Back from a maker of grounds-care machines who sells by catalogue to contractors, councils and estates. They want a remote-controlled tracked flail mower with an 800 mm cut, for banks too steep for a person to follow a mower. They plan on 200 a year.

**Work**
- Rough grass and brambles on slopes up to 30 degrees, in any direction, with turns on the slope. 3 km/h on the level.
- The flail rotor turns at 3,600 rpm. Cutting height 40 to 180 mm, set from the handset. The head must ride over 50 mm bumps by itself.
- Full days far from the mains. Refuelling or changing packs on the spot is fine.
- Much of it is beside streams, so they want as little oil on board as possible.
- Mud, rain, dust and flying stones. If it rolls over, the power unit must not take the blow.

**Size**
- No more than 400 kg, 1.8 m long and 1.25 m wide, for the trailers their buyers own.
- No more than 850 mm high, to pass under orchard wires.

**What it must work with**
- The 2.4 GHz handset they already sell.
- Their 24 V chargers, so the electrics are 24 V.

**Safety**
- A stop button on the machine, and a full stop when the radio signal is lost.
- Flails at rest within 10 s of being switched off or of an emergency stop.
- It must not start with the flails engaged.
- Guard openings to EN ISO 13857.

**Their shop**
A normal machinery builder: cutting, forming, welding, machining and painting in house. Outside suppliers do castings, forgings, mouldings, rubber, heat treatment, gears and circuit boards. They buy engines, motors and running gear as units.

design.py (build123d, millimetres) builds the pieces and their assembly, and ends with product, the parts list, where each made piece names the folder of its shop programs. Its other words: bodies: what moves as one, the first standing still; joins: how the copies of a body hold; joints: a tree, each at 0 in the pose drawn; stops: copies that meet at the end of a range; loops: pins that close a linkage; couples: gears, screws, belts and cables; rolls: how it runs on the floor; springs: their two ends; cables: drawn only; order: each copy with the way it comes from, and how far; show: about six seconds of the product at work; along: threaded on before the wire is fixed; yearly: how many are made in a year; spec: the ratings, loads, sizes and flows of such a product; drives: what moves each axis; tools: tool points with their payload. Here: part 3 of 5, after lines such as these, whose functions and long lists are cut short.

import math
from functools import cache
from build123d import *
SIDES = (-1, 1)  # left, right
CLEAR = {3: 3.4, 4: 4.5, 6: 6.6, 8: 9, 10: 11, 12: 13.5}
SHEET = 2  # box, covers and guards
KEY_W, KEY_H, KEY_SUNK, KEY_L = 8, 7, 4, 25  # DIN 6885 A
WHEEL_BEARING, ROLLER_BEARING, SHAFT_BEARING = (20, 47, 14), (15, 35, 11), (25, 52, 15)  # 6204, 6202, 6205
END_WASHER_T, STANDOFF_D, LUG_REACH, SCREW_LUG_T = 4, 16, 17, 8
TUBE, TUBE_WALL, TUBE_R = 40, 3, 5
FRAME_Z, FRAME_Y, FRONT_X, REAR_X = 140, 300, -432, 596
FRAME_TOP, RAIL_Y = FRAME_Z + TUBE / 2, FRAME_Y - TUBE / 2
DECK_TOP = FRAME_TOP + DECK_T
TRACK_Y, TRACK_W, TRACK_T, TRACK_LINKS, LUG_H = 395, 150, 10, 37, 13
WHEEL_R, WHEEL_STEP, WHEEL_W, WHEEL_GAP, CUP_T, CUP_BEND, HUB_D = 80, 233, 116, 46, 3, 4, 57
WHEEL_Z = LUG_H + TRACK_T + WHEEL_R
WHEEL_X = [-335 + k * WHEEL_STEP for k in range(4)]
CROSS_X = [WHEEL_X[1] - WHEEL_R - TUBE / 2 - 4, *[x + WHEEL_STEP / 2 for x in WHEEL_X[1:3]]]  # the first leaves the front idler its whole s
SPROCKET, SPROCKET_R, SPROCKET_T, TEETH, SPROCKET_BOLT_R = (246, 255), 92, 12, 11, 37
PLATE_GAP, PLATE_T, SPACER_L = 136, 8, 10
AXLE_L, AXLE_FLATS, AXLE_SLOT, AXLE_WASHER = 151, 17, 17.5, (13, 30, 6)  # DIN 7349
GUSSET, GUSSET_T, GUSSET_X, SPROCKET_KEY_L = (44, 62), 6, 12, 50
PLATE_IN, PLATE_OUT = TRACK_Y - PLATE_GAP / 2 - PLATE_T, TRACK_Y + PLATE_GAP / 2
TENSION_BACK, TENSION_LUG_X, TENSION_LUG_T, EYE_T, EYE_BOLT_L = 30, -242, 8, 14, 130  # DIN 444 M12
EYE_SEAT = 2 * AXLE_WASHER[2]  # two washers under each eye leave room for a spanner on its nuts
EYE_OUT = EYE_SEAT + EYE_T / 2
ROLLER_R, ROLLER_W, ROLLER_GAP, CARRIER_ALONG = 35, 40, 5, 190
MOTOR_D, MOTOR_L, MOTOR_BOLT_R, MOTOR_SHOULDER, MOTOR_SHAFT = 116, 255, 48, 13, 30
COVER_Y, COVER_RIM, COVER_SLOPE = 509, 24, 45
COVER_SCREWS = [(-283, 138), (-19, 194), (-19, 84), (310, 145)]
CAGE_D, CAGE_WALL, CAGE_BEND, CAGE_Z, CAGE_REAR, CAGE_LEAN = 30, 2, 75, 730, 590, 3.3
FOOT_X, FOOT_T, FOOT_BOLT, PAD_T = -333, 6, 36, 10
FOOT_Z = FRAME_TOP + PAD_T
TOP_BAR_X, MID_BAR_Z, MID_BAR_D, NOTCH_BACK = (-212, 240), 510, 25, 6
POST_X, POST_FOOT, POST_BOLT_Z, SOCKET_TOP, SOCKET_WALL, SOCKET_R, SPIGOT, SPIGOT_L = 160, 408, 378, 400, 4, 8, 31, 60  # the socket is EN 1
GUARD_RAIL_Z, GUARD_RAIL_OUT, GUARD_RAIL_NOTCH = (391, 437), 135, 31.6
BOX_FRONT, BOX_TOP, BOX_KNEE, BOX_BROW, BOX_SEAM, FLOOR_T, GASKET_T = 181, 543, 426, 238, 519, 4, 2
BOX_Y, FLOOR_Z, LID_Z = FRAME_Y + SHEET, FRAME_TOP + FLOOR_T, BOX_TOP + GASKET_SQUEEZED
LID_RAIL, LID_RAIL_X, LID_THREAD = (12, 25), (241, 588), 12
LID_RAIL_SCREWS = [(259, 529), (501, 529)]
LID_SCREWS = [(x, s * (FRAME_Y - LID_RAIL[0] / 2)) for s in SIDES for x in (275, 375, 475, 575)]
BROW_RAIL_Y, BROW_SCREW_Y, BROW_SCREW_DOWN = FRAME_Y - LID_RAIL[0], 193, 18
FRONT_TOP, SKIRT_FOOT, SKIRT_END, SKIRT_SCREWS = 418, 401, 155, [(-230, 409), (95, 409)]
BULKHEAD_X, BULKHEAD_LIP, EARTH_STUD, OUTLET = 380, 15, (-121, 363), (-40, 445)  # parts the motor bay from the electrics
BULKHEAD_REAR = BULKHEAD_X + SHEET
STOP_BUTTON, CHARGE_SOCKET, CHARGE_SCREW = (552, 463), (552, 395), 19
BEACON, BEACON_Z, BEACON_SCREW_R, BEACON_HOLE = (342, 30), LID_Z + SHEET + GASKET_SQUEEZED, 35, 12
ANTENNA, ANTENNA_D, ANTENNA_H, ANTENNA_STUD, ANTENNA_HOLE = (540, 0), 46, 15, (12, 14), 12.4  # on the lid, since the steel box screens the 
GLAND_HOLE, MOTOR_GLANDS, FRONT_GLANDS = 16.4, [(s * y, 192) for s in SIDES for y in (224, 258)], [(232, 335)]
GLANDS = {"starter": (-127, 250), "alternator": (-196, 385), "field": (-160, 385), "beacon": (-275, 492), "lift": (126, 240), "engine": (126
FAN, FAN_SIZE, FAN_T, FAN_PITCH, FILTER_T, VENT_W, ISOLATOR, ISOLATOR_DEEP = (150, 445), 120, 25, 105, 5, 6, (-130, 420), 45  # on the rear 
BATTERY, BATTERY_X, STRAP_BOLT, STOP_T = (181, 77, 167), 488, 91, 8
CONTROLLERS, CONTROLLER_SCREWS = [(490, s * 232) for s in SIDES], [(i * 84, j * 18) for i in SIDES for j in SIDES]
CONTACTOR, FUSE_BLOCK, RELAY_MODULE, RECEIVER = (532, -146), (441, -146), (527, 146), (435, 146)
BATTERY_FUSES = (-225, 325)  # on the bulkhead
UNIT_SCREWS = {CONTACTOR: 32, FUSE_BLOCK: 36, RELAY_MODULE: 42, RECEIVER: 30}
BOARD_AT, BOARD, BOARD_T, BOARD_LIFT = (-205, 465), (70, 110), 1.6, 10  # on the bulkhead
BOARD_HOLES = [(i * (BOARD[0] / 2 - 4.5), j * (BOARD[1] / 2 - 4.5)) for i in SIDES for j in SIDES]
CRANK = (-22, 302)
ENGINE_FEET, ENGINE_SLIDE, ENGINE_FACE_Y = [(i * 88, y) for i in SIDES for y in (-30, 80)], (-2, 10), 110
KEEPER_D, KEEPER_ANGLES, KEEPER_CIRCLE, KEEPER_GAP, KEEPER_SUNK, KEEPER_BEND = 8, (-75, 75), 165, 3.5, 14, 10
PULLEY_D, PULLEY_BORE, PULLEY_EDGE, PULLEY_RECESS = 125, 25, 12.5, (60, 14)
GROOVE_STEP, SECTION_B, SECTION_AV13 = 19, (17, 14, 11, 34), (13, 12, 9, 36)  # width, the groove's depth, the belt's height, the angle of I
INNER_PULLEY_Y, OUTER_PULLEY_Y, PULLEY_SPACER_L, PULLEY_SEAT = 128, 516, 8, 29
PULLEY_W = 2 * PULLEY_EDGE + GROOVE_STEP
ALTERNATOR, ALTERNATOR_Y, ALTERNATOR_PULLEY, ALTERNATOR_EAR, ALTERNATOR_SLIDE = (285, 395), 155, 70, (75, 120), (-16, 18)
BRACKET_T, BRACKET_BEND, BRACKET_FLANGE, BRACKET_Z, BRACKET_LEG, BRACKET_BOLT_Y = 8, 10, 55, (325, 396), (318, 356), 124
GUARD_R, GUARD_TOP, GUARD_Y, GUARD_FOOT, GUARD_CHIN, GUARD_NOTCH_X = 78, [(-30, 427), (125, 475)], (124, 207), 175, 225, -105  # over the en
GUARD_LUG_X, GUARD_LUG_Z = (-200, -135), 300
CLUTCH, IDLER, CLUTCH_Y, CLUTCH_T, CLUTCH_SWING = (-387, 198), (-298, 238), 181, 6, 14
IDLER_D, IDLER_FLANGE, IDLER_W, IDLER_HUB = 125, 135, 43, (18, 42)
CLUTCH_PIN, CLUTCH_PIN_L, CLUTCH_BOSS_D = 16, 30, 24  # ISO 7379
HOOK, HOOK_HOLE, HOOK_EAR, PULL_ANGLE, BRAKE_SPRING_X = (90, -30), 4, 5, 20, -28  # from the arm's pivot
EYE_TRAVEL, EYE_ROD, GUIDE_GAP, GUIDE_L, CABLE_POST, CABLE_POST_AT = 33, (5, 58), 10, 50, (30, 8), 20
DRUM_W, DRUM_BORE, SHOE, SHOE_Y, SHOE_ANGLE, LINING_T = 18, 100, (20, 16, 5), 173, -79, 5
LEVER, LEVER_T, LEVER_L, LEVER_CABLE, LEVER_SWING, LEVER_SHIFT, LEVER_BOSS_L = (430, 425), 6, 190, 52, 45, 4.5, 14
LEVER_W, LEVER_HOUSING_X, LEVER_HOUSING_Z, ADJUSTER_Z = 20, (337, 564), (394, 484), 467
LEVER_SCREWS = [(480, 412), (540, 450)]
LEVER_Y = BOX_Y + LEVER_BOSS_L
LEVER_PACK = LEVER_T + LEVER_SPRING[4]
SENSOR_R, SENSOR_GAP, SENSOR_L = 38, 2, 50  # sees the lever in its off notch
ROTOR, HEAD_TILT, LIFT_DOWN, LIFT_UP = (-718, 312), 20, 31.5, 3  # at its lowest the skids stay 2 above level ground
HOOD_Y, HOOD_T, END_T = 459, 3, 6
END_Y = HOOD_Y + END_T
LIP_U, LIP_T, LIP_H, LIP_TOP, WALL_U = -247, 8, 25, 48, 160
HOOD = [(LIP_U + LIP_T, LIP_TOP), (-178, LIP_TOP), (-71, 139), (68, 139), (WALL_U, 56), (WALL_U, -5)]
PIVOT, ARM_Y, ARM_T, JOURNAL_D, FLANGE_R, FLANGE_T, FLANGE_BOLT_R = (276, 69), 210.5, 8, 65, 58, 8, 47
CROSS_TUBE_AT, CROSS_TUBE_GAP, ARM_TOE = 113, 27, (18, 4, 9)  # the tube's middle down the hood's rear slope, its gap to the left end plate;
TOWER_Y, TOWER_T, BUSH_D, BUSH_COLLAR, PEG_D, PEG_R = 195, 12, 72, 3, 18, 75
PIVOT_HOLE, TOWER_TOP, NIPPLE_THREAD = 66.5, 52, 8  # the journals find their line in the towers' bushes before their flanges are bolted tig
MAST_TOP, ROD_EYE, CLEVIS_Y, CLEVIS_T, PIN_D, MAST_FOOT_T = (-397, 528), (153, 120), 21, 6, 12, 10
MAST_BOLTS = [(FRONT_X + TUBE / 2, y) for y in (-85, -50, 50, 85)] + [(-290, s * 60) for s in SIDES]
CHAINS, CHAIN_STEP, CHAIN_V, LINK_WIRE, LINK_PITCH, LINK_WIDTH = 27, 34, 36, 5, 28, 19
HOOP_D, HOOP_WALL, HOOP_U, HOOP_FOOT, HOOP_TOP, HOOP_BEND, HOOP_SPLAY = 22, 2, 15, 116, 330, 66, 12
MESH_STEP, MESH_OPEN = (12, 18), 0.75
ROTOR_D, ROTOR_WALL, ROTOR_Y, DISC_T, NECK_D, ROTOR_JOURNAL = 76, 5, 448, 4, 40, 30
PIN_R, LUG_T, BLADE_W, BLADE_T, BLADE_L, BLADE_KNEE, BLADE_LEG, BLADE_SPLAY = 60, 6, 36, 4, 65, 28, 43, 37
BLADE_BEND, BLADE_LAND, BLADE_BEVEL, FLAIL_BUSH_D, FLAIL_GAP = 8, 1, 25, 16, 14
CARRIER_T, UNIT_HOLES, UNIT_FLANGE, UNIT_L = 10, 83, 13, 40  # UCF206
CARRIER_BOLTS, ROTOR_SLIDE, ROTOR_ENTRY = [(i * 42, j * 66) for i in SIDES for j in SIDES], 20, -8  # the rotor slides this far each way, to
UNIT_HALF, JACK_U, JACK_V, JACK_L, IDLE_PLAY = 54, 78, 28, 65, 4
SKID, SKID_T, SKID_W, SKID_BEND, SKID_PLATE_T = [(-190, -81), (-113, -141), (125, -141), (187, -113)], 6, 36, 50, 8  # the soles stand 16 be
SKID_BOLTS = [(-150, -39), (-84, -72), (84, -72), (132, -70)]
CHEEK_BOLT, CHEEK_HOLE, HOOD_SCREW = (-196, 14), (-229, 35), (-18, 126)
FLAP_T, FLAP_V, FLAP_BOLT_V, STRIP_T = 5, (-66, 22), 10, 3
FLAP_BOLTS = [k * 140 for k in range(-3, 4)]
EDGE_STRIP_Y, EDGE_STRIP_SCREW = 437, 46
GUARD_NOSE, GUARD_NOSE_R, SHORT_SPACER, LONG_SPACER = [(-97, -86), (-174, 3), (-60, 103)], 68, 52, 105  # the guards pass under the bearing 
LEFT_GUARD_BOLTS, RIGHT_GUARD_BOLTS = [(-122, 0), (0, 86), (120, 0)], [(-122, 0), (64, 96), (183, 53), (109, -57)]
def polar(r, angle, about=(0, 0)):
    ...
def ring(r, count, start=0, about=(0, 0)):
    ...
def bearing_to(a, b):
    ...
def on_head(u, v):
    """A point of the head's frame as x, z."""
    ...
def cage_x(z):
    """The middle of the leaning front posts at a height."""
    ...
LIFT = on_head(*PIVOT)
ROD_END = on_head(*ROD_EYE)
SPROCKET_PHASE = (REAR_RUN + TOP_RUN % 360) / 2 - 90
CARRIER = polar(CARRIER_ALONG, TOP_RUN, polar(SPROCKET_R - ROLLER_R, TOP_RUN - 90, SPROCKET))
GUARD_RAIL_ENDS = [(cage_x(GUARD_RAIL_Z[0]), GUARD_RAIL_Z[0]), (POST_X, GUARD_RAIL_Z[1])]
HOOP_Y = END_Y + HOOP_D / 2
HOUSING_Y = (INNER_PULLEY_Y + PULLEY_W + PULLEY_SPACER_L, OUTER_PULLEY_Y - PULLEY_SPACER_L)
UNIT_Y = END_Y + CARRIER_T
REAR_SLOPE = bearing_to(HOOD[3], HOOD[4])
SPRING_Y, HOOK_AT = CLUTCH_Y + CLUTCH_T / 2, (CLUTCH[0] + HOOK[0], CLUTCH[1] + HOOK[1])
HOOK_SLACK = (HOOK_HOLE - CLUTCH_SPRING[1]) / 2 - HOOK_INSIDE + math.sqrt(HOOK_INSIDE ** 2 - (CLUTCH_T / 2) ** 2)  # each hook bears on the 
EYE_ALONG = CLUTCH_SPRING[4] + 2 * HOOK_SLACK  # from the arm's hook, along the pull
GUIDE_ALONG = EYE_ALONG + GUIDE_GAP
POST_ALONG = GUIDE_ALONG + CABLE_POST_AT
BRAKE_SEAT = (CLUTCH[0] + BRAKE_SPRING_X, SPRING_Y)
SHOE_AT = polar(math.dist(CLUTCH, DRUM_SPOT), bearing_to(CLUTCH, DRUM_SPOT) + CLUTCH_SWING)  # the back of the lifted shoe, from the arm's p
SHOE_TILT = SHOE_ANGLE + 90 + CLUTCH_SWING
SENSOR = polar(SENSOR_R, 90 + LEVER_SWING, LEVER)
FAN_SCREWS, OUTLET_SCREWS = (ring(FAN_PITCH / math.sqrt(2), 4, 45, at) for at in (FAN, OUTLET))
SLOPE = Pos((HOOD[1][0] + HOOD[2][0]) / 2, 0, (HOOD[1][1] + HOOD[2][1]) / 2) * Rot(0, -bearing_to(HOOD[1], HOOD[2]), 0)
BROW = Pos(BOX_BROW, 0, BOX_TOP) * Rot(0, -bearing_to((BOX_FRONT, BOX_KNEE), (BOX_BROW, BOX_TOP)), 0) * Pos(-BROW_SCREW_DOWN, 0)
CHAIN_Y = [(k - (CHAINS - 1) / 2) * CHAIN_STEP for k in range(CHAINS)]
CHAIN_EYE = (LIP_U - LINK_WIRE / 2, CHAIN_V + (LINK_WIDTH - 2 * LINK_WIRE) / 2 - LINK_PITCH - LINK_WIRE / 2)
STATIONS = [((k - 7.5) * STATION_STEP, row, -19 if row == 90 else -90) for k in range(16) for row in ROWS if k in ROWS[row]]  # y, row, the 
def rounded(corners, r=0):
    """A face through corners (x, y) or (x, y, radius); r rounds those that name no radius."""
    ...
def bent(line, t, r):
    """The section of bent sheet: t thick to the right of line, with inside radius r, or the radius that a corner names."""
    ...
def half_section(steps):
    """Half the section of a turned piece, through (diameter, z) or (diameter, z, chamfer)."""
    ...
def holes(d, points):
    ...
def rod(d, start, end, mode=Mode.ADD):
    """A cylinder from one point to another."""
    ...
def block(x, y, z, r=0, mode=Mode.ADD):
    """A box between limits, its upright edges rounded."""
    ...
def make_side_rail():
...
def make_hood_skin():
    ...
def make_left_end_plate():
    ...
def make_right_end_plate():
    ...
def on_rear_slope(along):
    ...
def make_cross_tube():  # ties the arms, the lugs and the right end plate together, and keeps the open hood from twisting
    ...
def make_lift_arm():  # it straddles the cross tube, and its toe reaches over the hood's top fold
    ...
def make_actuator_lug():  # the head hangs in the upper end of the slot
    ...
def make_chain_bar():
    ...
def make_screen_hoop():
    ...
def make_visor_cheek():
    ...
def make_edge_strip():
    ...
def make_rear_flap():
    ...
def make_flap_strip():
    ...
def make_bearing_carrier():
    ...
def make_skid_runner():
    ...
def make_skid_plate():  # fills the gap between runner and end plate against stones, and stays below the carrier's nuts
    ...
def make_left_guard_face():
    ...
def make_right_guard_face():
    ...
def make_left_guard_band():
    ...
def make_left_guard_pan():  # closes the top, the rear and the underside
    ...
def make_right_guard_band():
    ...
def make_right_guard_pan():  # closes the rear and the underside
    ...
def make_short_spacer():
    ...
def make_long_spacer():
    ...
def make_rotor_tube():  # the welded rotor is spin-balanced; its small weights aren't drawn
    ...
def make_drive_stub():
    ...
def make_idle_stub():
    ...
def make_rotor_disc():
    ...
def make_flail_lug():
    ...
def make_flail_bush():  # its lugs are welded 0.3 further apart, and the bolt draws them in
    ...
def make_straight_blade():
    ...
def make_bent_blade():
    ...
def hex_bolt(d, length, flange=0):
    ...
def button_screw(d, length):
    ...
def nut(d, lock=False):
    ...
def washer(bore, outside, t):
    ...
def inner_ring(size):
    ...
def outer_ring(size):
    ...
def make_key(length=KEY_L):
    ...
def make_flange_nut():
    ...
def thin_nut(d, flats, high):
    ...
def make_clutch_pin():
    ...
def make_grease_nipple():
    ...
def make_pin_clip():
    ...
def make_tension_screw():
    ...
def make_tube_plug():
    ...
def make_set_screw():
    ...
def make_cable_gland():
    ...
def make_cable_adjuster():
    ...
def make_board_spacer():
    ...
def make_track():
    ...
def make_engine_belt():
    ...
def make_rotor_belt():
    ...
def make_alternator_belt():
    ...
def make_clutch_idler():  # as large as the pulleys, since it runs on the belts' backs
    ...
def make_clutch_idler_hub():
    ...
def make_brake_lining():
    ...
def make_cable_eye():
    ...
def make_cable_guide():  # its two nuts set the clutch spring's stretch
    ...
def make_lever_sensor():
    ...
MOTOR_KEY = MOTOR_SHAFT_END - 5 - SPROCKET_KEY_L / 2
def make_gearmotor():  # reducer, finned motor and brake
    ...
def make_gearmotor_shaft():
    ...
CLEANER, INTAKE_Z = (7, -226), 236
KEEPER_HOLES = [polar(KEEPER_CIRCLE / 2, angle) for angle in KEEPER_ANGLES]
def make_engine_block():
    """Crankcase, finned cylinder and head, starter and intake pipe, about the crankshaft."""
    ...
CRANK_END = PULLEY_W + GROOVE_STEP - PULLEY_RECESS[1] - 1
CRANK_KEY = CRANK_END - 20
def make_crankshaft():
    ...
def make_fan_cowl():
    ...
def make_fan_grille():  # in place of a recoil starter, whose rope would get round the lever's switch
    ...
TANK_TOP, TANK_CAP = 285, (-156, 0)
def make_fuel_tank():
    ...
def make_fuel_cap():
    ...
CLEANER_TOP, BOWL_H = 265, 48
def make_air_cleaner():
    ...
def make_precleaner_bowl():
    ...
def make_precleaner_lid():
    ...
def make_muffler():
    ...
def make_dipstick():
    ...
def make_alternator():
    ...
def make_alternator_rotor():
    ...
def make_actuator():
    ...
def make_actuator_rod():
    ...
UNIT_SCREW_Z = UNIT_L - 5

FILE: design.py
def make_bearing_housing():
    with BuildPart() as housing:
        block((-UNIT_HALF, UNIT_HALF), (-UNIT_HALF, UNIT_HALF), (0, UNIT_FLANGE), 12)
        revolve(half_section([(0, UNIT_FLANGE), (82, UNIT_FLANGE), (76, 29, 2), (0, 29)]), Axis.Z)
        rod(6, (0, 36, 21), (0, 50, 21))  # grease nipple
        rod(42.1, (0, 0, 0), (0, 0, 29), Mode.SUBTRACT)
        for x, y in ring(UNIT_HOLES / math.sqrt(2), 4, 45):
            rod(12, (x, y, 0), (x, y, UNIT_FLANGE), Mode.SUBTRACT)
    return housing.part


def make_bearing_insert():
    with BuildPart() as insert:
        revolve(half_section([(ROTOR_JOURNAL, 2), (42, 2), (42, UNIT_L), (ROTOR_JOURNAL, UNIT_L)]), Axis.Z)
        rod(6, (0, 0, UNIT_SCREW_Z), (25, 0, UNIT_SCREW_Z), Mode.SUBTRACT)
    return insert.part


@cache
def make_chain_link():
    """Lies in the y-z plane; the middle of the wire at its lower end is the origin."""
    with BuildPart() as link:
        with BuildLine(Plane.YZ) as line:
            r, top = (LINK_WIDTH - LINK_WIRE) / 2, LINK_PITCH + LINK_WIRE
            CenterArc((0, r), r, 180, 180)
            Line((r, r), (r, top - r))
            CenterArc((0, top - r), r, 0, 180)
            Line((-r, top - r), (-r, r))
        with BuildSketch(Plane.XY.offset(r)):
            with Locations((0, -r)):
                Circle(LINK_WIRE / 2)
        sweep(path=line.wire())
    return link.part


def make_chain_strand():  # the four hanging links swing as one
    with BuildPart() as strand:
        for k, twist in enumerate((90, 165, 240, 315)):
            add(Pos(0, 0, 0.1 - LINK_PITCH - k * (LINK_PITCH + 0.4)) * Rot(0, 0, twist) * make_chain_link())
    return strand.part


def make_screen_mesh():
    low, (across, up) = HOOD[2][1] + 5, MESH_STEP
    edge = rounded([(-HOOP_Y, low), (HOOP_Y, low), (HOOP_Y + HOOP_SPLAY, HOOP_TOP, HOOP_BEND), (-HOOP_Y - HOOP_SPLAY, HOOP_TOP, HOOP_BEND)])
    corner = (HOOP_Y + HOOP_SPLAY / 2 - HOOP_BEND, HOOP_TOP - HOOP_BEND)
    spots = [(i * across / 2, low + 11 + j * up / 2) for i in range(-99, 100) for j in range(40) if (i + j) % 2 == 0]
    spots = [(y, v) for y, v in spots if math.hypot(max(abs(y) - corner[0], 0), max(v - corner[1], 0)) < HOOP_BEND - 13]
    wide, high = across / 2 * MESH_OPEN, up / 2 * MESH_OPEN
    with BuildPart() as mesh:
        extrude(Face(edge.outer_wire(), [Wire.make_polygon([(y - wide, v), (y, v - high), (y + wide, v), (y, v + high)]) for y, v in spots]), 1, dir=(0, 0, 1), clean=False)
    return mesh.part


def make_lever_grip():
    with BuildPart() as grip:
        block((-13.5, 13.5), (-4, LEVER_T + 4), (LEVER_L - 46, LEVER_L + 6), 5)
        fillet(grip.faces().sort_by(Axis.Z)[-1].edges(), 3)
        block((-9.8, 9.8), (0.2, LEVER_T - 0.2), (0, LEVER_L), mode=Mode.SUBTRACT)
    return grip.part


def make_battery():
    x, y, z = BATTERY
    with BuildPart() as battery:
        block((-x / 2, x / 2), (-y / 2, y / 2), (0, z), 4)
        chamfer(battery.faces().sort_by(Axis.Z)[-1].edges(), 2)
        for s in SIDES:
            block((-x / 2 + 6, -x / 2 + 20), (s * 24 - 6, s * 24 + 6), (z, z + 4), 2)
    return battery.part


def flanged_case(size, screws, fins=0):
    """A case on a base plate with holes for M4 screws."""
    reach = max(x for x, _ in screws) + 7
    with BuildPart() as case:
        block((-reach, reach), (-size[1] / 2, size[1] / 2), (0, 3), 4)
        block((-size[0] / 2, size[0] / 2), (-size[1] / 2, size[1] / 2), (3, size[2]), 4)
        for k in range(fins):
            y = (k + 0.5 - fins / 2) * (size[1] - 8) / fins
            block((-size[0] / 2, size[0] / 2), (y - 1.5, y + 1.5), (size[2], size[2] + 10))
        if not fins:
            for s in SIDES:  # terminals
                rod(8, (s * size[0] / 4, 0, size[2]), (s * size[0] / 4, 0, size[2] + 8))
        for x, y in screws:
            rod(CLEAR[4], (x, y, 0), (x, y, 3), Mode.SUBTRACT)
    return case.part


def make_motor_controller():
    return flanged_case((150, 100, 50), CONTROLLER_SCREWS, 9)


def make_main_contactor():
    return flanged_case((48, 50, 70), ring(UNIT_SCREWS[CONTACTOR], 2))


def make_fuse_block():
    return flanged_case((58, 54, 34), ring(UNIT_SCREWS[FUSE_BLOCK], 2))


def make_relay_module():
    return flanged_case((68, 58, 42), ring(UNIT_SCREWS[RELAY_MODULE], 2))


def make_radio_receiver():
    return flanged_case((44, 32, 18), ring(UNIT_SCREWS[RECEIVER], 2))


def make_antenna():  # a flat plastic puck on a hollow stud, with a seal in its foot
    d, length = ANTENNA_STUD
    with BuildPart() as antenna:
        revolve(half_section([(0, -length), (d, -length, 0.6), (d, 0), (ANTENNA_D, 0), (ANTENNA_D, ANTENNA_H), (0, ANTENNA_H)]), Axis.Z)
        fillet(antenna.faces().sort_by(Axis.Z)[-1].edges(), 8)
    return antenna.part


def make_stop_button():
    with BuildPart() as button:
        revolve(half_section([(0, -18), (22, -18), (22, 0), (38, 0), (38, 8, 1), (28, 8), (28, 16), (36, 18), (36, 28, 4), (0, 30)]), Axis.Z)
    return button.part


def make_stop_contact_block():
    with BuildPart() as contacts:
        block((-16, 16), (-20, 20), (0, 48), 3)
        rod(22, (0, 0, 0), (0, 0, 20), Mode.SUBTRACT)
    return contacts.part


def make_battery_isolator():
    with BuildPart() as switch:
        block((-26, 26), (-26, 26), (-ISOLATOR_DEEP, 0), 6)
        rod(22, (0, 0, 0), (0, 0, 12))
        for s in SIDES:  # terminals
            rod(8, (s * 14, 0, -ISOLATOR_DEEP), (s * 14, 0, -ISOLATOR_DEEP - 10))
    return switch.part


def make_isolator_knob():  # with its ring nut
    with BuildPart() as knob:
        revolve(half_section([(22, 0), (38, 0), (38, 13, 2), (0, 13), (0, 10.5), (22, 10.5)]), Axis.Z)
        block((-5, 5), (-22, 22), (13, 24), 4)
    return knob.part


def make_cooling_fan():
    half, corners = FAN_SIZE / 2, ring(FAN_PITCH / math.sqrt(2), 4, 45)
    with BuildPart() as fan:
        with BuildSketch():
            RectangleRounded(FAN_SIZE, FAN_SIZE, 6)
            holes(FAN_SIZE - 5, [(0, 0)])
            holes(CLEAR[4], corners)
            Circle(22)
        extrude(amount=FAN_T)
        with BuildSketch(), PolarLocations(0, 2, 45, 180):
            Rectangle(FAN_SIZE, 5)
        extrude(amount=3)
        for k in range(7):
            add(Rot(0, 0, k * 360 / 7) * Pos(18, 0, 14) * Rot(35, 0, 0) * Pos(0, -13, -0.75) * Solid.make_box(half - 23, 26, 1.5))
    return fan.part


def make_fan_filter():  # holds back spray and clippings; its foam mat is drawn solid
    with BuildPart() as mat:
        with BuildSketch():
            RectangleRounded(FAN_SIZE, FAN_SIZE, 6)
            holes(CLEAR[4], ring(FAN_PITCH / math.sqrt(2), 4, 45))
        extrude(amount=FILTER_T)
        rod(FAN_SIZE - 5, (0, 0, 0), (0, 0, 2), Mode.SUBTRACT)
    return mat.part


def make_charging_socket():
    with BuildPart() as socket:
        with BuildSketch():
            SlotOverall(2 * CHARGE_SCREW + 11, 16)
            holes(CLEAR[4], ring(CHARGE_SCREW, 2))
        extrude(amount=3)
        block((-14, 14), (-14, 17), (0, 11), 3)  # sprung flap
        rod(22, (0, 0, -24), (0, 0, 0))
    return socket.part


BEACON_BASE, BEACON_H = 36, 92


def make_beacon_base():
    with BuildPart() as base:
        revolve(half_section([(0, 0), (114, 0), (114, 6.4), (98, 6.4), (96, BEACON_BASE - 3), (80, BEACON_BASE - 3), (80, BEACON_BASE + 8), (0, BEACON_BASE + 8)]), Axis.Z)
        for x, y in ring(BEACON_SCREW_R, 3):
            rod(4, (x, y, 0), (x, y, 12), Mode.SUBTRACT)
    return base.part


def make_beacon_lens():
    with BuildPart() as lens:
        revolve(half_section([(0, BEACON_BASE + 9), (80, BEACON_BASE + 9), (80, BEACON_BASE), (98, BEACON_BASE), (98, BEACON_BASE + 8), (88, BEACON_BASE + 9), (84, BEACON_H - 6, 5), (0, BEACON_H - 5)]), Axis.Z)
    return lens.part


def make_beacon_guard():
    with BuildPart() as guard:
        for turn in (20, 110):
            extrude(Rot(0, 0, turn) * (Plane.XZ * bent([(-55.5, 6.4), (-55.5, BEACON_H), (55.5, BEACON_H), (55.5, 6.4)], 3, 8)), 1.5, both=True)
        for z in (46, 76):
            revolve(half_section([(108, z), (114, z), (114, z + 3), (108, z + 3)]), Axis.Z)
        revolve(half_section([(80.4, BEACON_BASE - 3), (108, BEACON_BASE - 3), (108, BEACON_BASE), (80.4, BEACON_BASE)]), Axis.Z)  # held under the lens
    return guard.part


# ---------------------------------------------------------------- places

def facing(way, xz, y):
    """A place at x, z and y whose own z points along y, to the left (-1) or to the right (1)."""
    return Pos(xz[0], y, xz[1]) * Rot(-90 * way, 0, 0)


def flank(side, y, t, xz=(0, 0)):
    """For a plate drawn in side view that lies from y to y + t on that side."""
    return facing(-1, xz, y + t if side > 0 else -y)


def across(x, y=0, z=0):
    """For a plate drawn in rear view."""
    return Location(Plane((x, y, z), (0, 1, 0), (1, 0, 0)))


def up(z):
    return Pos(0, 0, z)

def pull(along):
    """A place on the clutch cable's line, measured from the arm's hook."""
    x, z = polar(along, PULL_ANGLE, HOOK_AT)
    return Pos(x, SPRING_Y, z) * Rot(0, -PULL_ANGLE, 0) * across(0)


OVER = Rot(180, 0, 0)
HEAD = Pos(ROTOR[0], 0, ROTOR[1]) * Rot(0, HEAD_TILT, 0)
CROSS_TUBE_END = HEAD * facing(-1, polar(TUBE / 2, REAR_SLOPE + 90, on_rear_slope(CROSS_TUBE_AT)), CROSS_TUBE_GAP - HOOD_Y) * Rot(0, 0, REAR_SLOPE)
ENGINE = Pos(CRANK[0], 0, CRANK[1])
WHEELS = [((x, WHEEL_Z), s * TRACK_Y) for s in SIDES for x in WHEEL_X]
WHEEL_ENDS = [facing(d, xz, y) for xz, y in WHEELS for d in SIDES]
AXLE_FACES = [end * up(PLATE_GAP / 2 + PLATE_T) for end in WHEEL_ENDS]
FRONT_FACES = [face for k, face in enumerate(AXLE_FACES) if k % 8 < 2]
TENSIONERS = [(d, s * TRACK_Y + d * (PLATE_GAP / 2 + PLATE_T)) for s in SIDES for d in SIDES]
DRIVES = [facing(s, SPROCKET, s * PLATE_IN) for s in SIDES]
OUTPUTS = [drive * Rot(0, 0, -s * SPROCKET_PHASE) for s, drive in zip(SIDES, DRIVES)]
HUB_END = MOTOR_SHOULDER + SPROCKET_HUB_L
ROLLERS = [facing(-s, CARRIER, s * PLATE_OUT) for s in SIDES]
ROLLER_SEATS = [r * up(z) for r in ROLLERS for z in (ROLLER_GAP, ROLLER_GAP + ROLLER_W - ROLLER_BEARING[2])]
CRANK_NOSE = facing(1, CRANK, INNER_PULLEY_Y)
COUNTERSHAFT = facing(1, LIFT, sum(HOUSING_Y) / 2)
SHAFT_SEATS = [facing(1, LIFT, y) for y in (HOUSING_Y[0], HOUSING_Y[1] - SHAFT_BEARING[2])]
PULLEYS = [facing(-1, LIFT, INNER_PULLEY_Y + PULLEY_W), facing(1, LIFT, OUTER_PULLEY_Y), facing(1, ROTOR, OUTER_PULLEY_Y)]
SHAFT_ENDS = [*[o * up(HUB_END) for o in OUTPUTS], CRANK_NOSE * up(CRANK_END + 1), *[p * up(PULLEY_SEAT + 1) for p in PULLEYS]]
LEVER_END = facing(1, LEVER, LEVER_Y + LEVER_PACK)
KEYS = [CRANK_NOSE * Pos(PULLEY_BORE / 2 - KEY_SUNK, 0, CRANK_KEY), *[p * Pos(PULLEY_BORE / 2 - KEY_SUNK, 0, PULLEY_SEAT / 2) for p in PULLEYS]]
FLANGES = [HEAD * facing(-1, PIVOT, -ARM_Y - ARM_T), HEAD * facing(1, PIVOT, END_Y), HEAD * facing(1, PIVOT, ARM_Y + ARM_T)]
ACTUATOR = Pos(MAST_TOP[0], 0, MAST_TOP[1]) * Rot(0, 90 - bearing_to(MAST_TOP, ROD_END), 0)
PINS = [facing(1, xz, -CLEVIS_Y - CLEVIS_T) for xz in (MAST_TOP, ROD_END)]
STUBS = [facing(s, ROTOR, s * ROTOR_Y) for s in SIDES]
UNITS = [HEAD * facing(s, (0, 0), s * UNIT_Y) for s in SIDES]
INSERTS = [facing(s, ROTOR, s * UNIT_Y) for s in SIDES]
FLAILS = [facing(-1, polar(PIN_R, row, ROTOR), y) * Rot(0, 0, hang - 90) for y, row, hang in STATIONS]
BENT_BLADE = Pos(0, BLADE_KNEE, -1.5 * BLADE_T) * Rot(-BLADE_SPLAY, 0, 0)
PACK = FLAIL_GAP / 2 + LUG_T
CHAIN_TOP = on_head(*CHAIN_EYE)
GUARD_POSTS = [HEAD * facing(-1, uv, -END_Y) for uv in LEFT_GUARD_BOLTS], [HEAD * facing(1, uv, END_Y) for uv in RIGHT_GUARD_BOLTS]
LEVER_POSTS = [facing(1, xz, BOX_Y) for xz in LEVER_SCREWS]
COVER_POSTS = [facing(s, xz, s * (PLATE_OUT + PLATE_T)) for s in SIDES for xz in COVER_SCREWS]
COVER_OUT = COVER_Y - PLATE_OUT - PLATE_T
POST_BOLTS = [facing(s, (POST_X, POST_BOLT_Z), s * BOX_Y) for s in SIDES]
KEEPERS = [ENGINE * facing(1, xz, ENGINE_FACE_Y) * Rot(0, 0, -angle) for xz, angle in zip(KEEPER_HOLES, KEEPER_ANGLES)]
UNIT_BOLTS = [unit * Pos(*xy, UNIT_FLANGE) for unit in UNITS for xy in ring(UNIT_HOLES / math.sqrt(2), 4, 45)]
SOCKET_SCREWS = [facing(-1, xz, -BOX_Y - 3) for xz in ring(CHARGE_SCREW, 2, 0, CHARGE_SOCKET)]
ALTERNATOR_SEATS = [facing(1, xz, ALTERNATOR_Y + BRACKET_T) for xz in ALTERNATOR_BOLTS]
BEACON_AT = Pos(*BEACON, BEACON_Z)
FAN_X = REAR_X - SHEET - FILTER_T - FAN_T
CLEANER_AT = ENGINE * Pos(*CLEANER)
IDLER_AT = facing(-1, IDLER, CLUTCH_Y)
SHOE_PLACE = Pos(CLUTCH[0] + SHOE_AT[0], SHOE_Y, CLUTCH[1] + SHOE_AT[1]) * Rot(0, -SHOE_TILT, 0)
ADJUSTER = (LEVER_HOUSING_X[0], LEVER_Y + LEVER_T / 2, ADJUSTER_Z)
GUARD_LUGS = [flank(1, GUARD_Y[0], SCREW_LUG_T, (GUARD_LUG_X[0], DECK_TOP)), flank(1, GUARD_Y[1] - SCREW_LUG_T, SCREW_LUG_T, (GUARD_LUG_X[1], DECK_TOP)),
              flank(1, GUARD_Y[1] - SCREW_LUG_T, SCREW_LUG_T, (BOX_FRONT, GUARD_LUG_Z)) * Rot(0, 0, 90)]
GUARD_SEATS = [facing(-1, GUARD_BOLTS[0], GUARD_Y[0] - SHEET), *[facing(1, xz, GUARD_Y[1] + SHEET) for xz in GUARD_BOLTS[1:]]]
BRACKET_SEATS = [*[across(BOX_FRONT, *yz) * OVER for yz in BRACKET_BOLTS], *[across(BULKHEAD_REAR, *yz) for yz in BRACKET_BOLTS], Pos(*BRACKET_FOOT_BOLT, FRAME_TOP) * OVER]
GLAND_SEATS = [*[across(BULKHEAD_X, *yz) * OVER for yz in MOTOR_GLANDS], *[across(BOX_FRONT, *yz) * OVER for yz in FRONT_GLANDS], *[across(BULKHEAD_REAR, *yz) for yz in GLANDS.values()]]
BOARD_PLACE = across(BULKHEAD_REAR + BOARD_LIFT, *BOARD_AT) * Rot(0, 0, 90)
JACKS = [HEAD * across(JACK_U, s * END_Y, JACK_V) * Rot(0, 0, -90 * s) for s in SIDES]


def each(part, places):
    return [place * part for place in places]


if __name__ == "__main__":
    assembly = Compound(children=[
        *each(make_side_rail(), [Pos(FRONT_X + TUBE, s * RAIL_Y, FRAME_Z) * Rot(0, 90, 0) for s in SIDES]),  # Side rail
        facing(-1, (FRONT_X + TUBE / 2, FRAME_Z), FRAME_Y) * make_front_beam(),  # Front beam-1
        facing(-1, (REAR_X - TUBE / 2, FRAME_Z), FRAME_Y) * make_rear_beam(),  # Rear beam-1
        *each(make_cross_member(), [facing(-1, (x, FRAME_Z), FRAME_Y - TUBE) for x in CROSS_X]),  # Cross member
        *each(make_outrigger(), [facing(s, (x, FRAME_Z), s * FRAME_Y) for s in SIDES for x in CROSS_X]),  # Outrigger
        *each(make_tube_plug(), [facing(s, (x, FRAME_Z), s * FRAME_Y) for x in (FRONT_X + TUBE / 2, REAR_X - TUBE / 2) for s in SIDES] + [CROSS_TUBE_END]),  # Tube plug
        up(FRAME_TOP) * make_deck(),  # Deck-1
        *each(make_inner_track_plate(), [flank(s, PLATE_IN, PLATE_T) for s in SIDES]),  # Inner track plate
        *each(make_motor_gusset(), [Pos(CROSS_X[2] + i * GUSSET_X, s * (PLATE_IN + PLATE_T), FRAME_TOP) * Rot(0, 0, 90 - 90 * s) * across(-GUSSET_T / 2) for s in SIDES for i in SIDES]),  # Motor gusset
        *each(make_outer_track_plate(), [flank(s, PLATE_OUT, PLATE_T) for s in SIDES]),  # Outer track plate
        *each(make_tension_lug(), [across(TENSION_LUG_X, y, WHEEL_Z) * Rot(0, 0, -90 * d) for d, y in TENSIONERS]),  # Tension lug
        *each(make_cover_standoff(), COVER_POSTS),  # Cover standoff
        *each(make_pivot_tower(), [flank(s, TOWER_Y, TOWER_T, LIFT) for s in SIDES]),  # Pivot tower
        *each(make_stop_peg(), [facing(s, (LIFT[0], LIFT[1] - PEG_R), s * (TOWER_Y - 2)) for s in SIDES]),  # Stop peg
        *each(make_pivot_bush(), [facing(-s, LIFT, s * (TOWER_Y + TOWER_T)) * Rot(0, 0, 90 * s) for s in SIDES]),  # Pivot bush
        *each(make_grease_nipple(), [Pos(LIFT[0], s * (TOWER_Y + TOWER_T / 2), LIFT[1] + TOWER_TOP) for s in SIDES]),  # Grease nipple
        *each(make_foot_pad(), [Pos(FOOT_X, s * RAIL_Y, FRAME_TOP) for s in SIDES]),  # Foot pad
        *each(make_post_socket(), [Pos(POST_X, s * RAIL_Y, FRAME_TOP) for s in SIDES]),  # Post socket

        *each(make_wheel_hub(), WHEEL_ENDS[::2]),  # Wheel hub
        *each(make_wheel_cup(), [end * up(WHEEL_GAP / 2) for end in WHEEL_ENDS]),  # Wheel cup
        *each(outer_ring(WHEEL_BEARING), [end * up(WHEEL_W / 2 - WHEEL_BEARING[2]) for end in WHEEL_ENDS]),  # Wheel bearing 2RS outer
        *each(inner_ring(WHEEL_BEARING), [end * up(WHEEL_W / 2 - WHEEL_BEARING[2]) for end in WHEEL_ENDS]),  # Wheel bearing 2RS inner
        *each(make_wheel_axle(), [end * Rot(0, 0, 90 * (k % 4 > 0)) for k, end in enumerate(WHEEL_ENDS[::2])]),  # Wheel axle
        *each(make_axle_spacer(), [end * up(WHEEL_W / 2) for end in WHEEL_ENDS]),  # Axle spacer
        *each(washer(*AXLE_WASHER), AXLE_FACES + [face * up(AXLE_WASHER[2]) for face in FRONT_FACES]),  # Axle washer
        *each(hex_bolt(12, 25), [face * up(AXLE_WASHER[2]) for k, face in enumerate(AXLE_FACES) if k % 8 >= 2]),  # Axle bolt, thread lock
        *each(make_tension_screw(), [face * up(EYE_SEAT) for face in FRONT_FACES]),  # Tension screw
        *each(nut(12), [Pos(TENSION_LUG_X + TENSION_LUG_T * (e > 0), y + d * EYE_OUT, WHEEL_Z) * Rot(0, 90 * e, 0) for d, y in TENSIONERS for e in SIDES]),  # Tension nut
        *each(hex_bolt(12, 45), [face * up(EYE_SEAT + EYE_T) for face in FRONT_FACES]),  # Front axle bolt
        *each(make_roller(), [r * up(ROLLER_GAP) for r in ROLLERS]),  # Roller
        *each(outer_ring(ROLLER_BEARING), ROLLER_SEATS),  # Roller bearing 2RS outer
        *each(inner_ring(ROLLER_BEARING), ROLLER_SEATS),  # Roller bearing 2RS inner
        *each(make_roller_axle(), ROLLERS),  # Roller axle
        *each(make_roller_spacer(), ROLLERS),  # Roller spacer
        *each(make_roller_sleeve(), [r * up(ROLLER_GAP + ROLLER_BEARING[2]) for r in ROLLERS]),  # Roller sleeve
        *each(hex_bolt(8, 20), [r * OVER * up(PLATE_T) for r in ROLLERS]),  # Roller bolt, thread lock
        *each(make_gearmotor(), DRIVES),  # Gearmotor
        *each(make_gearmotor_shaft(), OUTPUTS),  # Gearmotor shaft
        *each(hex_bolt(10, 25), [drive * Pos(*xy, PLATE_T) for drive in DRIVES for xy in ring(MOTOR_BOLT_R, 4, 45)]),  # Gearmotor bolt, thread lock
        *each(make_sprocket_hub(), [o * up(MOTOR_SHOULDER) for o in OUTPUTS]),  # Sprocket hub
        *each(make_sprocket(), [o * up(HUB_END - SPROCKET_T) for o in OUTPUTS]),  # Sprocket
        *each(hex_bolt(8, 25), [o * Pos(*xy, HUB_END) for o in OUTPUTS for xy in ring(SPROCKET_BOLT_R, 4, 45)]),  # Sprocket bolt, thread lock
        *each(make_key(SPROCKET_KEY_L), [o * Pos(MOTOR_SHAFT / 2 - KEY_SUNK, 0, MOTOR_KEY) for o in OUTPUTS]),  # Sprocket key
        *each(make_key(), KEYS),  # Key
        *each(make_end_washer(), [*SHAFT_ENDS, LEVER_END]),  # End washer
        *each(hex_bolt(10, 25), [end * up(END_WASHER_T) for end in SHAFT_ENDS]),  # Shaft end bolt, thread lock
        LEVER_END * up(END_WASHER_T) * hex_bolt(10, 20),  # Pivot end bolt, thread lock-1
        *each(make_track(), [facing(-1, (0, 0), s * TRACK_Y) for s in SIDES]),  # Track
        facing(-1, (0, 0), -COVER_Y) * make_left_track_cover(),  # Left track cover-1
        facing(-1, (0, 0), COVER_Y) * make_right_track_cover(),  # Right track cover-1
        *each(washer(8.4, 16, 1.6), [post * up(COVER_OUT) for post in COVER_POSTS]),  # Cover washer
        *each(button_screw(8, 16), [post * up(COVER_OUT + 1.6) for post in COVER_POSTS]),  # Cover screw, thread lock

        make_left_cage_hoop(),  # Left cage hoop-1
        make_right_cage_hoop(),  # Right cage hoop-1
        *each(make_cage_top_bar(), [across(x, 0, CAGE_Z) for x in TOP_BAR_X]),  # Cage top bar
        Pos(cage_x(MID_BAR_Z), 0, MID_BAR_Z) * Rot(0, CAGE_LEAN, 90) * make_cage_front_bar(),  # Cage front bar-1
        *each(make_cage_post(), [across(POST_X, s * RAIL_Y, CAGE_Z) * Rot(0, 0, 90) for s in SIDES]),  # Cage post
        *each(make_post_spigot(), [Pos(POST_X, s * (FRAME_Y - SOCKET_WALL - SPIGOT / 2), POST_FOOT) for s in SIDES]),  # Post spigot
        *each(make_cage_side_rail(), [Pos(GUARD_RAIL_ENDS[0][0], s * RAIL_Y, GUARD_RAIL_Z[0]) * Rot(0, -bearing_to(*GUARD_RAIL_ENDS), 0) * Rot(90 - 90 * s, 0, 0) for s in SIDES]),  # Cage side rail
        *each(make_cage_foot(), [Pos(FOOT_X, s * RAIL_Y, FOOT_Z) for s in SIDES]),  # Cage foot
        *each(hex_bolt(8, 14), [Pos(FOOT_X + i * FOOT_BOLT, s * RAIL_Y, FOOT_Z + FOOT_T) for s in SIDES for i in SIDES]),  # Foot bolt, thread lock
        *each(washer(10.5, 30, 2.5), POST_BOLTS),  # Post washer
        *each(hex_bolt(10, 30), [b * up(2.5) for b in POST_BOLTS]),  # Post bolt, thread lock

        up(FRAME_TOP) * make_box_floor(),  # Box floor-1
        flank(-1, FRAME_Y, SHEET) * make_left_box_side(),  # Left box side-1
        flank(1, FRAME_Y, SHEET) * make_right_box_side(),  # Right box side-1
        across(BOX_FRONT) * make_box_front(),  # Box front-1
        make_brow_panel(),  # Brow panel-1
        *each(button_screw(6, 12), [across(BOX_FRONT - SHEET, *yz) * OVER for yz in SKIRT_SCREWS]),  # Skirt screw
        *each(nut(6, True), [across(BOX_FRONT + SHEET, *yz) for yz in SKIRT_SCREWS]),  # Skirt nut
        make_bulkhead(),  # Bulkhead-1
        make_box_rear(),  # Box rear-1
        *each(make_lid_rail(), [Pos(0, s * (FRAME_Y - LID_RAIL[0] / 2), BOX_TOP - LID_RAIL[1] / 2) for s in SIDES]),  # Lid rail
        *each(button_screw(6, 12), [facing(s, xz, s * BOX_Y) for s in SIDES for xz in LID_RAIL_SCREWS] + [BROW * Pos(0, s * BROW_SCREW_Y) for s in SIDES]),  # Lid rail screw, thread lock
        BROW * up(-SHEET - LID_RAIL[0]) * make_brow_rail(),  # Brow rail-1
        across(BULKHEAD_X, *EARTH_STUD) * OVER * hex_bolt(8, 16),  # Earth bolt-1
        across(BULKHEAD_REAR, *EARTH_STUD) * nut(8, True),  # Earth nut-1
        up(BOX_TOP) * make_lid_gasket(),  # Lid gasket-1
        up(LID_Z) * make_box_lid(),  # Box lid-1
        *each(button_screw(6, 12), [Pos(*xy, LID_Z + SHEET) for xy in LID_SCREWS]),  # Lid screw, thread lock
        Pos(*BEACON, LID_Z + SHEET) * make_beacon_gasket(),  # Beacon gasket-1
        BEACON_AT * make_beacon_base(),  # Beacon base-1
        BEACON_AT * make_beacon_lens(),  # Beacon lens-1
        BEACON_AT * make_beacon_guard(),  # Beacon guard-1
        *each(button_screw(4, 12), [Pos(*xy, LID_Z) * OVER for xy in ring(BEACON_SCREW_R, 3, 0, BEACON)]),  # Beacon screw, locking patch
        Pos(*ANTENNA, LID_Z + SHEET) * make_antenna(),  # Antenna-1
        Pos(*ANTENNA, LID_Z) * OVER * thin_nut(12, 18, 6),  # Antenna nut, thread lock-1
        facing(-1, STOP_BUTTON, -BOX_Y) * make_stop_button(),  # Emergency stop button-1
        facing(1, STOP_BUTTON, -FRAME_Y) * make_stop_contact_block(),  # Stop contact block-1
        facing(-1, CHARGE_SOCKET, -BOX_Y) * make_charging_socket(),  # Charging socket-1
        *each(button_screw(4, 12), SOCKET_SCREWS),  # Socket screw
        *each(nut(4, True), [screw * OVER * up(3 + SHEET) for screw in SOCKET_SCREWS]),  # Socket nut
        across(REAR_X - SHEET, *ISOLATOR) * make_battery_isolator(),  # Battery isolator-1
        across(REAR_X, *ISOLATOR) * make_isolator_knob(),  # Isolator knob-1
        *each(make_fan_filter(), [across(FAN_X + FAN_T, *FAN), across(BULKHEAD_REAR, *OUTLET)]),  # Fan filter
        across(FAN_X, *FAN) * make_cooling_fan(),  # Cooling fan-1
        *each(button_screw(4, 40), [across(REAR_X, *yz) for yz in FAN_SCREWS]),  # Fan screw
        *each(nut(4, True), [across(FAN_X, *yz) * OVER for yz in FAN_SCREWS]),  # Fan nut
        *each(make_cable_gland(), GLAND_SEATS),  # Cable gland
        *each(nut(16), [seat * OVER * up(SHEET) for seat in GLAND_SEATS]),  # Gland nut
        *each(make_battery_stop(), [Pos(BATTERY_X + i * (BATTERY[0] / 2 + 6.5), 0, FLOOR_Z) for i in SIDES]),  # Battery stop
        *each(make_battery(), [Pos(BATTERY_X, s * BATTERY[1] / 2, FLOOR_Z) for s in SIDES]),  # Battery
        Pos(BATTERY_X, 0, FLOOR_Z + BATTERY[2]) * make_battery_pad(),  # Battery pad-1
        Pos(BATTERY_X, 0, FLOOR_Z) * make_battery_strap(),  # Battery strap-1
        *each(hex_bolt(6, 16), [Pos(*xy, FLOOR_Z + SHEET) for xy in STRAP_BOLTS]),  # Strap bolt
        *each(nut(6, True), [Pos(*xy, FRAME_TOP) * OVER for xy in STRAP_BOLTS]),  # Strap nut
        *each(make_motor_controller(), [Pos(*xy, FLOOR_Z) for xy in CONTROLLERS]),  # Motor controller
        Pos(*CONTACTOR, FLOOR_Z) * make_main_contactor(),  # Main contactor-1
        Pos(*FUSE_BLOCK, FLOOR_Z) * make_fuse_block(),  # Fuse block-1
        across(BULKHEAD_REAR, *BATTERY_FUSES) * make_fuse_block(),  # Battery fuse block-1
        *each(button_screw(4, 16), [across(BULKHEAD_X, *yz) * OVER for yz in OUTLET_SCREWS + FUSE_SCREWS]),  # Bulkhead screw
        *each(nut(4, True), [across(BULKHEAD_REAR + t, *yz) for t, screws in ((FILTER_T, OUTLET_SCREWS), (3, FUSE_SCREWS)) for yz in screws]),  # Bulkhead nut
        Pos(*RELAY_MODULE, FLOOR_Z) * make_relay_module(),  # Relay module-1
        Pos(*RECEIVER, FLOOR_Z) * make_radio_receiver(),  # Radio receiver-1
        *each(button_screw(4, 8), [Pos(*xy, FLOOR_Z + 3) for xy in FLOOR_M4]),  # Unit screw, locking patch
        *each(make_board_spacer(), [across(BULKHEAD_REAR, *yz) for yz in BOARD_SCREWS]),  # Board spacer
        *each(nut(3, True), [across(BULKHEAD_X, *yz) * OVER for yz in BOARD_SCREWS]),  # Board nut
        BOARD_PLACE * make_control_board(),  # Control board-1
        *each(button_screw(3, 6), [BOARD_PLACE * Pos(*xy, BOARD_T) for xy in BOARD_HOLES]),  # Board screw, locking patch

        *each(hex_bolt(10, 30, 22), [Pos(CRANK[0] + x, y, FRAME_TOP) * OVER for x, y in ENGINE_FEET]),  # Engine bolt, thread lock
        ENGINE * make_engine_block(),  # Engine block-1
        CRANK_NOSE * make_crankshaft(),  # Crankshaft-1
        ENGINE * make_fan_cowl(),  # Fan cowl-1
        ENGINE * make_fan_grille(),  # Fan grille-1
        ENGINE * make_fuel_tank(),  # Fuel tank-1
        ENGINE * Pos(*TANK_CAP, TANK_TOP) * make_fuel_cap(),  # Fuel cap-1
        CLEANER_AT * make_air_cleaner(),  # Air cleaner-1
        CLEANER_AT * up(CLEANER_TOP) * make_precleaner_bowl(),  # Precleaner bowl-1
        CLEANER_AT * up(CLEANER_TOP + BOWL_H) * make_precleaner_lid(),  # Precleaner lid-1
        ENGINE * make_muffler(),  # Muffler-1
        ENGINE * Location(Plane((-166, -38, -54), (0, 1, 0), (-3, 0, 1))) * make_dipstick(),  # Dipstick-1
        CRANK_NOSE * make_engine_pulley(),  # Engine pulley-1
        *each(make_belt_keeper(), KEEPERS),  # Belt keeper
        *each(nut(KEEPER_D), KEEPERS),  # Keeper nut
        make_alternator_bracket(),  # Alternator bracket-1
        *each(hex_bolt(8, 12), BRACKET_SEATS),  # Bracket bolt, thread lock
        facing(1, ALTERNATOR, ALTERNATOR_Y) * make_alternator(),  # Alternator-1
        facing(1, ALTERNATOR, ALTERNATOR_Y) * make_alternator_rotor(),  # Alternator rotor-1
        *each(hex_bolt(10, 25, 22), ALTERNATOR_SEATS),  # Alternator bolt, thread lock
        facing(-1, (0, 0), BELT_Y[2]) * make_alternator_belt(),  # Alternator belt-1
        *each(make_engine_belt(), [facing(-1, (0, 0), y) for y in BELT_Y[:2]]),  # Engine belt
        *each(make_screw_lug(), GUARD_LUGS),  # Guard lug
        make_belt_guard_band(),  # Belt guard band-1
        flank(1, GUARD_Y[1], SHEET) * make_belt_guard_face(),  # Belt guard face-1
        flank(1, GUARD_Y[0] - SHEET, SHEET) * make_belt_guard_cheek(),  # Belt guard cheek-1
        facing(-1, CLUTCH, TOWER_Y - CLUTCH_PIN_L) * make_clutch_pin(),  # Clutch pin, thread lock-1
        facing(1, CLUTCH, TOWER_Y - CLUTCH_PIN_L + 0.25) * make_clutch_boss(),  # Clutch boss-1
        flank(1, CLUTCH_Y, CLUTCH_T, CLUTCH) * make_clutch_arm(),  # Clutch arm-1
        SHOE_PLACE * make_brake_shoe(),  # Brake shoe-1
        SHOE_PLACE * up(SHOE[2]) * make_brake_lining(),  # Brake lining-1
        Pos(*BRAKE_SEAT, FRAME_TOP) * make_brake_spring(),  # Brake spring-1
        IDLER_AT * make_clutch_idler(),  # Clutch idler-1
        IDLER_AT * make_clutch_idler_hub(),  # Clutch idler hub-1
        IDLER_AT * up(IDLER_HUB[1]) * hex_bolt(12, 65),  # Idler bolt-1
        IDLER_AT * OVER * up(CLUTCH_T) * nut(12, True),  # Idler nut-1
        pull(HOOK_SLACK) * make_clutch_spring(),  # Clutch spring-1
        pull(EYE_ALONG) * make_cable_eye(),  # Cable eye-1
        pull(GUIDE_ALONG) * make_cable_guide(),  # Cable guide-1
        pull(POST_ALONG) * make_cable_post(),  # Cable post-1
        across(*ADJUSTER) * OVER * make_cable_adjuster(),  # Cable adjuster-1
        *each(nut(10), [across(*ADJUSTER) * up(SHEET), pull(POST_ALONG) * OVER, pull(POST_ALONG + CABLE_POST[1])]),  # Adjuster nut
        facing(1, LEVER, BOX_Y) * make_lever_boss(),  # Lever boss-1
        flank(1, LEVER_Y, LEVER_T, LEVER) * make_clutch_lever(),  # Clutch lever-1
        facing(1, LEVER, LEVER_Y + LEVER_T) * make_lever_spring(),  # Lever spring-1

        facing(1, SENSOR, LEVER_Y - SENSOR_GAP) * make_lever_sensor(),  # Lever sensor-1
        *each(thin_nut(12, 18, 6), [facing(-1, SENSOR, FRAME_Y), facing(1, SENSOR, BOX_Y)]),  # Sensor nut
        Pos(LEVER[0], LEVER_Y, LEVER[1]) * make_lever_grip(),  # Lever grip-1
        Pos(0, BOX_Y, 0) * make_lever_housing(),  # Lever housing-1

        up(DECK_TOP) * make_mast_foot(),  # Mast foot-1
        *each(make_mast_cheek(), [flank(s, CLEVIS_Y, CLEVIS_T) for s in SIDES]),  # Mast cheek
        *each(hex_bolt(10, 20), [Pos(*xy, DECK_TOP + MAST_FOOT_T) for xy in MAST_BOLTS]),  # Mast bolt, thread lock
        ACTUATOR * make_actuator(),  # Lift actuator-1
        ACTUATOR * make_actuator_rod(),  # Lift actuator rod-1
        *each(make_clevis_pin(), PINS),  # Clevis pin
        *each(make_pin_clip(), [pin * up(CLIP_GROOVE[1] + 0.02) for pin in PINS]),  # Pin clip
        facing(-1, LIFT, TRUNNION_L - ARM_Y - ARM_T - FLANGE_T - 5) * make_trunnion(),  # Trunnion-1
        facing(1, LIFT, HOUSING_Y[0]) * make_countershaft_housing(),  # Countershaft housing-1
        *each(make_pivot_flange(), FLANGES[:2]),  # Pivot flange
        FLANGES[2] * make_arm_collar(),  # Arm collar-1
        *each(hex_bolt(8, 16, 17), [flange * Pos(*xy, FLANGE_T) for flange in FLANGES for xy in ring(FLANGE_BOLT_R, 4, 45)]),  # Flange bolt, thread lock
        COUNTERSHAFT * make_countershaft(),  # Countershaft-1
        *each(outer_ring(SHAFT_BEARING), SHAFT_SEATS),  # Countershaft bearing 2RS outer
        *each(inner_ring(SHAFT_BEARING), SHAFT_SEATS),  # Countershaft bearing 2RS inner
        *each(make_pulley_spacer(), [p * up(-PULLEY_SPACER_L) for p in PULLEYS[:2]]),  # Pulley spacer
        PULLEYS[0] * make_brake_pulley(),  # Brake pulley-1
        *each(make_belt_pulley(), PULLEYS[1:]),  # Belt pulley
        *each(make_rotor_belt(), [HEAD * facing(-1, (0, 0), OUTER_PULLEY_Y + PULLEY_EDGE + k * GROOVE_STEP) for k in range(2)]),  # Rotor belt

        HEAD * make_hood_skin(),  # Hood skin-1
        HEAD * flank(-1, HOOD_Y, END_T) * make_left_end_plate(),  # Left end plate-1
        HEAD * flank(1, HOOD_Y, END_T) * make_right_end_plate(),  # Right end plate-1
        CROSS_TUBE_END * OVER * make_cross_tube(),  # Cross tube-1
        *each(make_lift_arm(), [HEAD * flank(s, ARM_Y, ARM_T) for s in SIDES]),  # Lift arm
        *each(make_actuator_lug(), [HEAD * flank(s, CLEVIS_Y, CLEVIS_T) for s in SIDES]),  # Actuator lug
        HEAD * Pos(LIP_U, 0, LIP_TOP - LIP_H / 2) * make_chain_bar(),  # Chain bar-1
        HEAD * Pos(HOOP_U, 0, 0) * make_screen_hoop(),  # Screen hoop-1
        HEAD * across(HOOP_U + HOOP_D / 2) * make_screen_mesh(),  # Screen mesh-1
        *each(make_short_spacer(), GUARD_POSTS[0] + LEVER_POSTS),  # Short spacer
        *each(make_long_spacer(), GUARD_POSTS[1]),  # Long spacer
        *each(make_visor_cheek(), [HEAD * flank(s, END_Y, STRIP_T) for s in SIDES]),  # Visor cheek
        *each(hex_bolt(8, 20), [HEAD * facing(s, CHEEK_BOLT, s * (END_Y + STRIP_T)) for s in SIDES]),  # Cheek bolt
        *each(nut(8, True), [HEAD * facing(-s, CHEEK_BOLT, s * HOOD_Y) for s in SIDES]),  # Cheek nut
        *each(button_screw(8, 16), [HEAD * facing(s, HOOD_SCREW, s * END_Y) for s in SIDES]),  # Hood screw
        *each(nut(8, True), [HEAD * facing(-s, HOOD_SCREW, s * HOOD_Y) for s in SIDES]),  # Hood nut
        *each(make_edge_strip(), [HEAD * SLOPE * Pos(0, s * EDGE_STRIP_Y) for s in SIDES]),  # Edge strip
        *each(button_screw(6, 16), [HEAD * place * up(STRIP_T) for place in EDGE_SCREWS]),  # Edge strip screw
        *each(nut(6, True), [HEAD * place * OVER * up(HOOD_T) for place in EDGE_SCREWS]),  # Edge strip nut
        HEAD * across(WALL_U) * make_rear_flap(),  # Rear flap-1
        HEAD * across(WALL_U + FLAP_T, 0, FLAP_BOLT_V) * make_flap_strip(),  # Flap strip-1
        *each(hex_bolt(6, 20), [HEAD * across(WALL_U + FLAP_T + STRIP_T, y, FLAP_BOLT_V) for y in FLAP_BOLTS]),  # Flap bolt
        *each(nut(6, True), [HEAD * across(WALL_U - HOOD_T, y, FLAP_BOLT_V) * OVER for y in FLAP_BOLTS]),  # Flap nut
        *each(make_chain_link(), [HEAD * Pos(CHAIN_EYE[0], y, CHAIN_EYE[1]) for y in CHAIN_Y]),  # Chain top link
        *each(make_chain_strand(), [Pos(CHAIN_TOP[0], y, CHAIN_TOP[1]) for y in CHAIN_Y]),  # Chain strand
        *each(hex_bolt(8, 16, 17), [HEAD * across(LIP_U - LINK_WIRE, y, CHAIN_V) * OVER for y in CHAIN_Y]),  # Chain bolt, thread lock
        *each(make_skid_runner(), [HEAD * Pos(0, s * (HOOD_Y - SKID_PLATE_T / 2), 0) for s in SIDES]),  # Skid runner
        *each(make_skid_plate(), [HEAD * flank(s, HOOD_Y - SKID_PLATE_T, SKID_PLATE_T) for s in SIDES]),  # Skid plate
        *each(hex_bolt(8, 14), [HEAD * facing(s, uv, s * END_Y) for s in SIDES for uv in SKID_BOLTS]),  # Skid bolt, thread lock
        *each(make_bearing_carrier(), [HEAD * flank(s, END_Y, CARRIER_T) for s in SIDES]),  # Bearing carrier
        *each(hex_bolt(10, 30, 22), [HEAD * facing(s, uv, s * UNIT_Y) for s in SIDES for uv in CARRIER_BOLTS]),  # Carrier bolt
        *each(make_flange_nut(), [HEAD * facing(-s, uv, s * HOOD_Y) for s in SIDES for uv in CARRIER_BOLTS]),  # Carrier nut
        *each(make_screw_lug(), JACKS),  # Jack lug
        *each(hex_bolt(8, JACK_L), [jack * Pos(0, LUG_REACH, UNIT_HALF + JACK_L - JACK_U) for jack in JACKS]),  # Jack screw
        *each(nut(8), [jack * Pos(0, LUG_REACH, SCREW_LUG_T) for jack in JACKS]),  # Jack nut
        *each(make_bearing_housing(), UNITS),  # Rotor bearing housing
        *each(make_bearing_insert(), INSERTS),  # Rotor bearing insert
        *each(make_set_screw(), [insert * Pos(ROTOR_JOURNAL / 2 + 5.99, 0, UNIT_SCREW_Z) * Rot(0, 90, 0) for insert in INSERTS]),  # Insert set screw
        *each(washer(10.7, 21, 2.5), UNIT_BOLTS),  # Bearing lock washer
        *each(hex_bolt(10, 25), [bolt * up(2.5) for bolt in UNIT_BOLTS]),  # Bearing bolt
        HEAD * flank(-1, END_Y + SHORT_SPACER, SHEET) * make_left_guard_face(),  # Left guard face-1
        HEAD * flank(-1, END_Y + 1, SHORT_SPACER - 1) * make_left_guard_band(),  # Left guard band-1
        HEAD * flank(1, END_Y + LONG_SPACER, SHEET) * make_right_guard_face(),  # Right guard face-1
        HEAD * flank(1, END_Y + 1, LONG_SPACER - 1) * make_right_guard_band(),  # Right guard band-1
        HEAD * flank(1, END_Y + 1, LONG_SPACER - 1) * make_right_guard_pan(),  # Right guard pan-1
        HEAD * flank(-1, END_Y + 1, SHORT_SPACER - 1) * make_left_guard_pan(),  # Left guard pan-1
        *each(hex_bolt(8, 16, 17), [p * up(SHORT_SPACER + SHEET) for p in GUARD_POSTS[0] + LEVER_POSTS] + [p * up(LONG_SPACER + SHEET) for p in GUARD_POSTS[1]] + GUARD_SEATS),  # Guard bolt, thread lock

        facing(1, ROTOR, 0) * make_rotor_tube(),  # Rotor tube-1
        STUBS[0] * make_idle_stub(),  # Idle stub-1
        STUBS[1] * make_drive_stub(),  # Drive stub-1
        *each(make_rotor_disc(), STUBS),  # Rotor disc
        *each(make_flail_lug(), [facing(-1, ROTOR, y + d * (FLAIL_GAP + LUG_T) / 2 + LUG_T / 2) * Rot(0, 0, row - 90) for y, row, _ in STATIONS for d in SIDES]),  # Flail lug
        *each(make_flail_bush(), [flail * up(-FLAIL_GAP / 2) for flail in FLAILS]),  # Flail bush
        *each(make_straight_blade(), [flail * up(-BLADE_T / 2) for flail in FLAILS]),  # Straight blade
        *each(make_bent_blade(), [flail * Rot(0, turn, 0) * BENT_BLADE for flail in FLAILS for turn in (180, 0)]),  # Bent blade
        *each(hex_bolt(10, 40), [flail * up(PACK) for flail in FLAILS]),  # Flail bolt
        *each(nut(10, True), [flail * OVER * up(PACK) for flail in FLAILS]),  # Flail nut
    ])


# ---------------------------------------------------------------- the product

def one(name, k=1):
    return f"{name}-{k}"


def some(name, *numbers):
    return [one(name, k) for k in numbers]
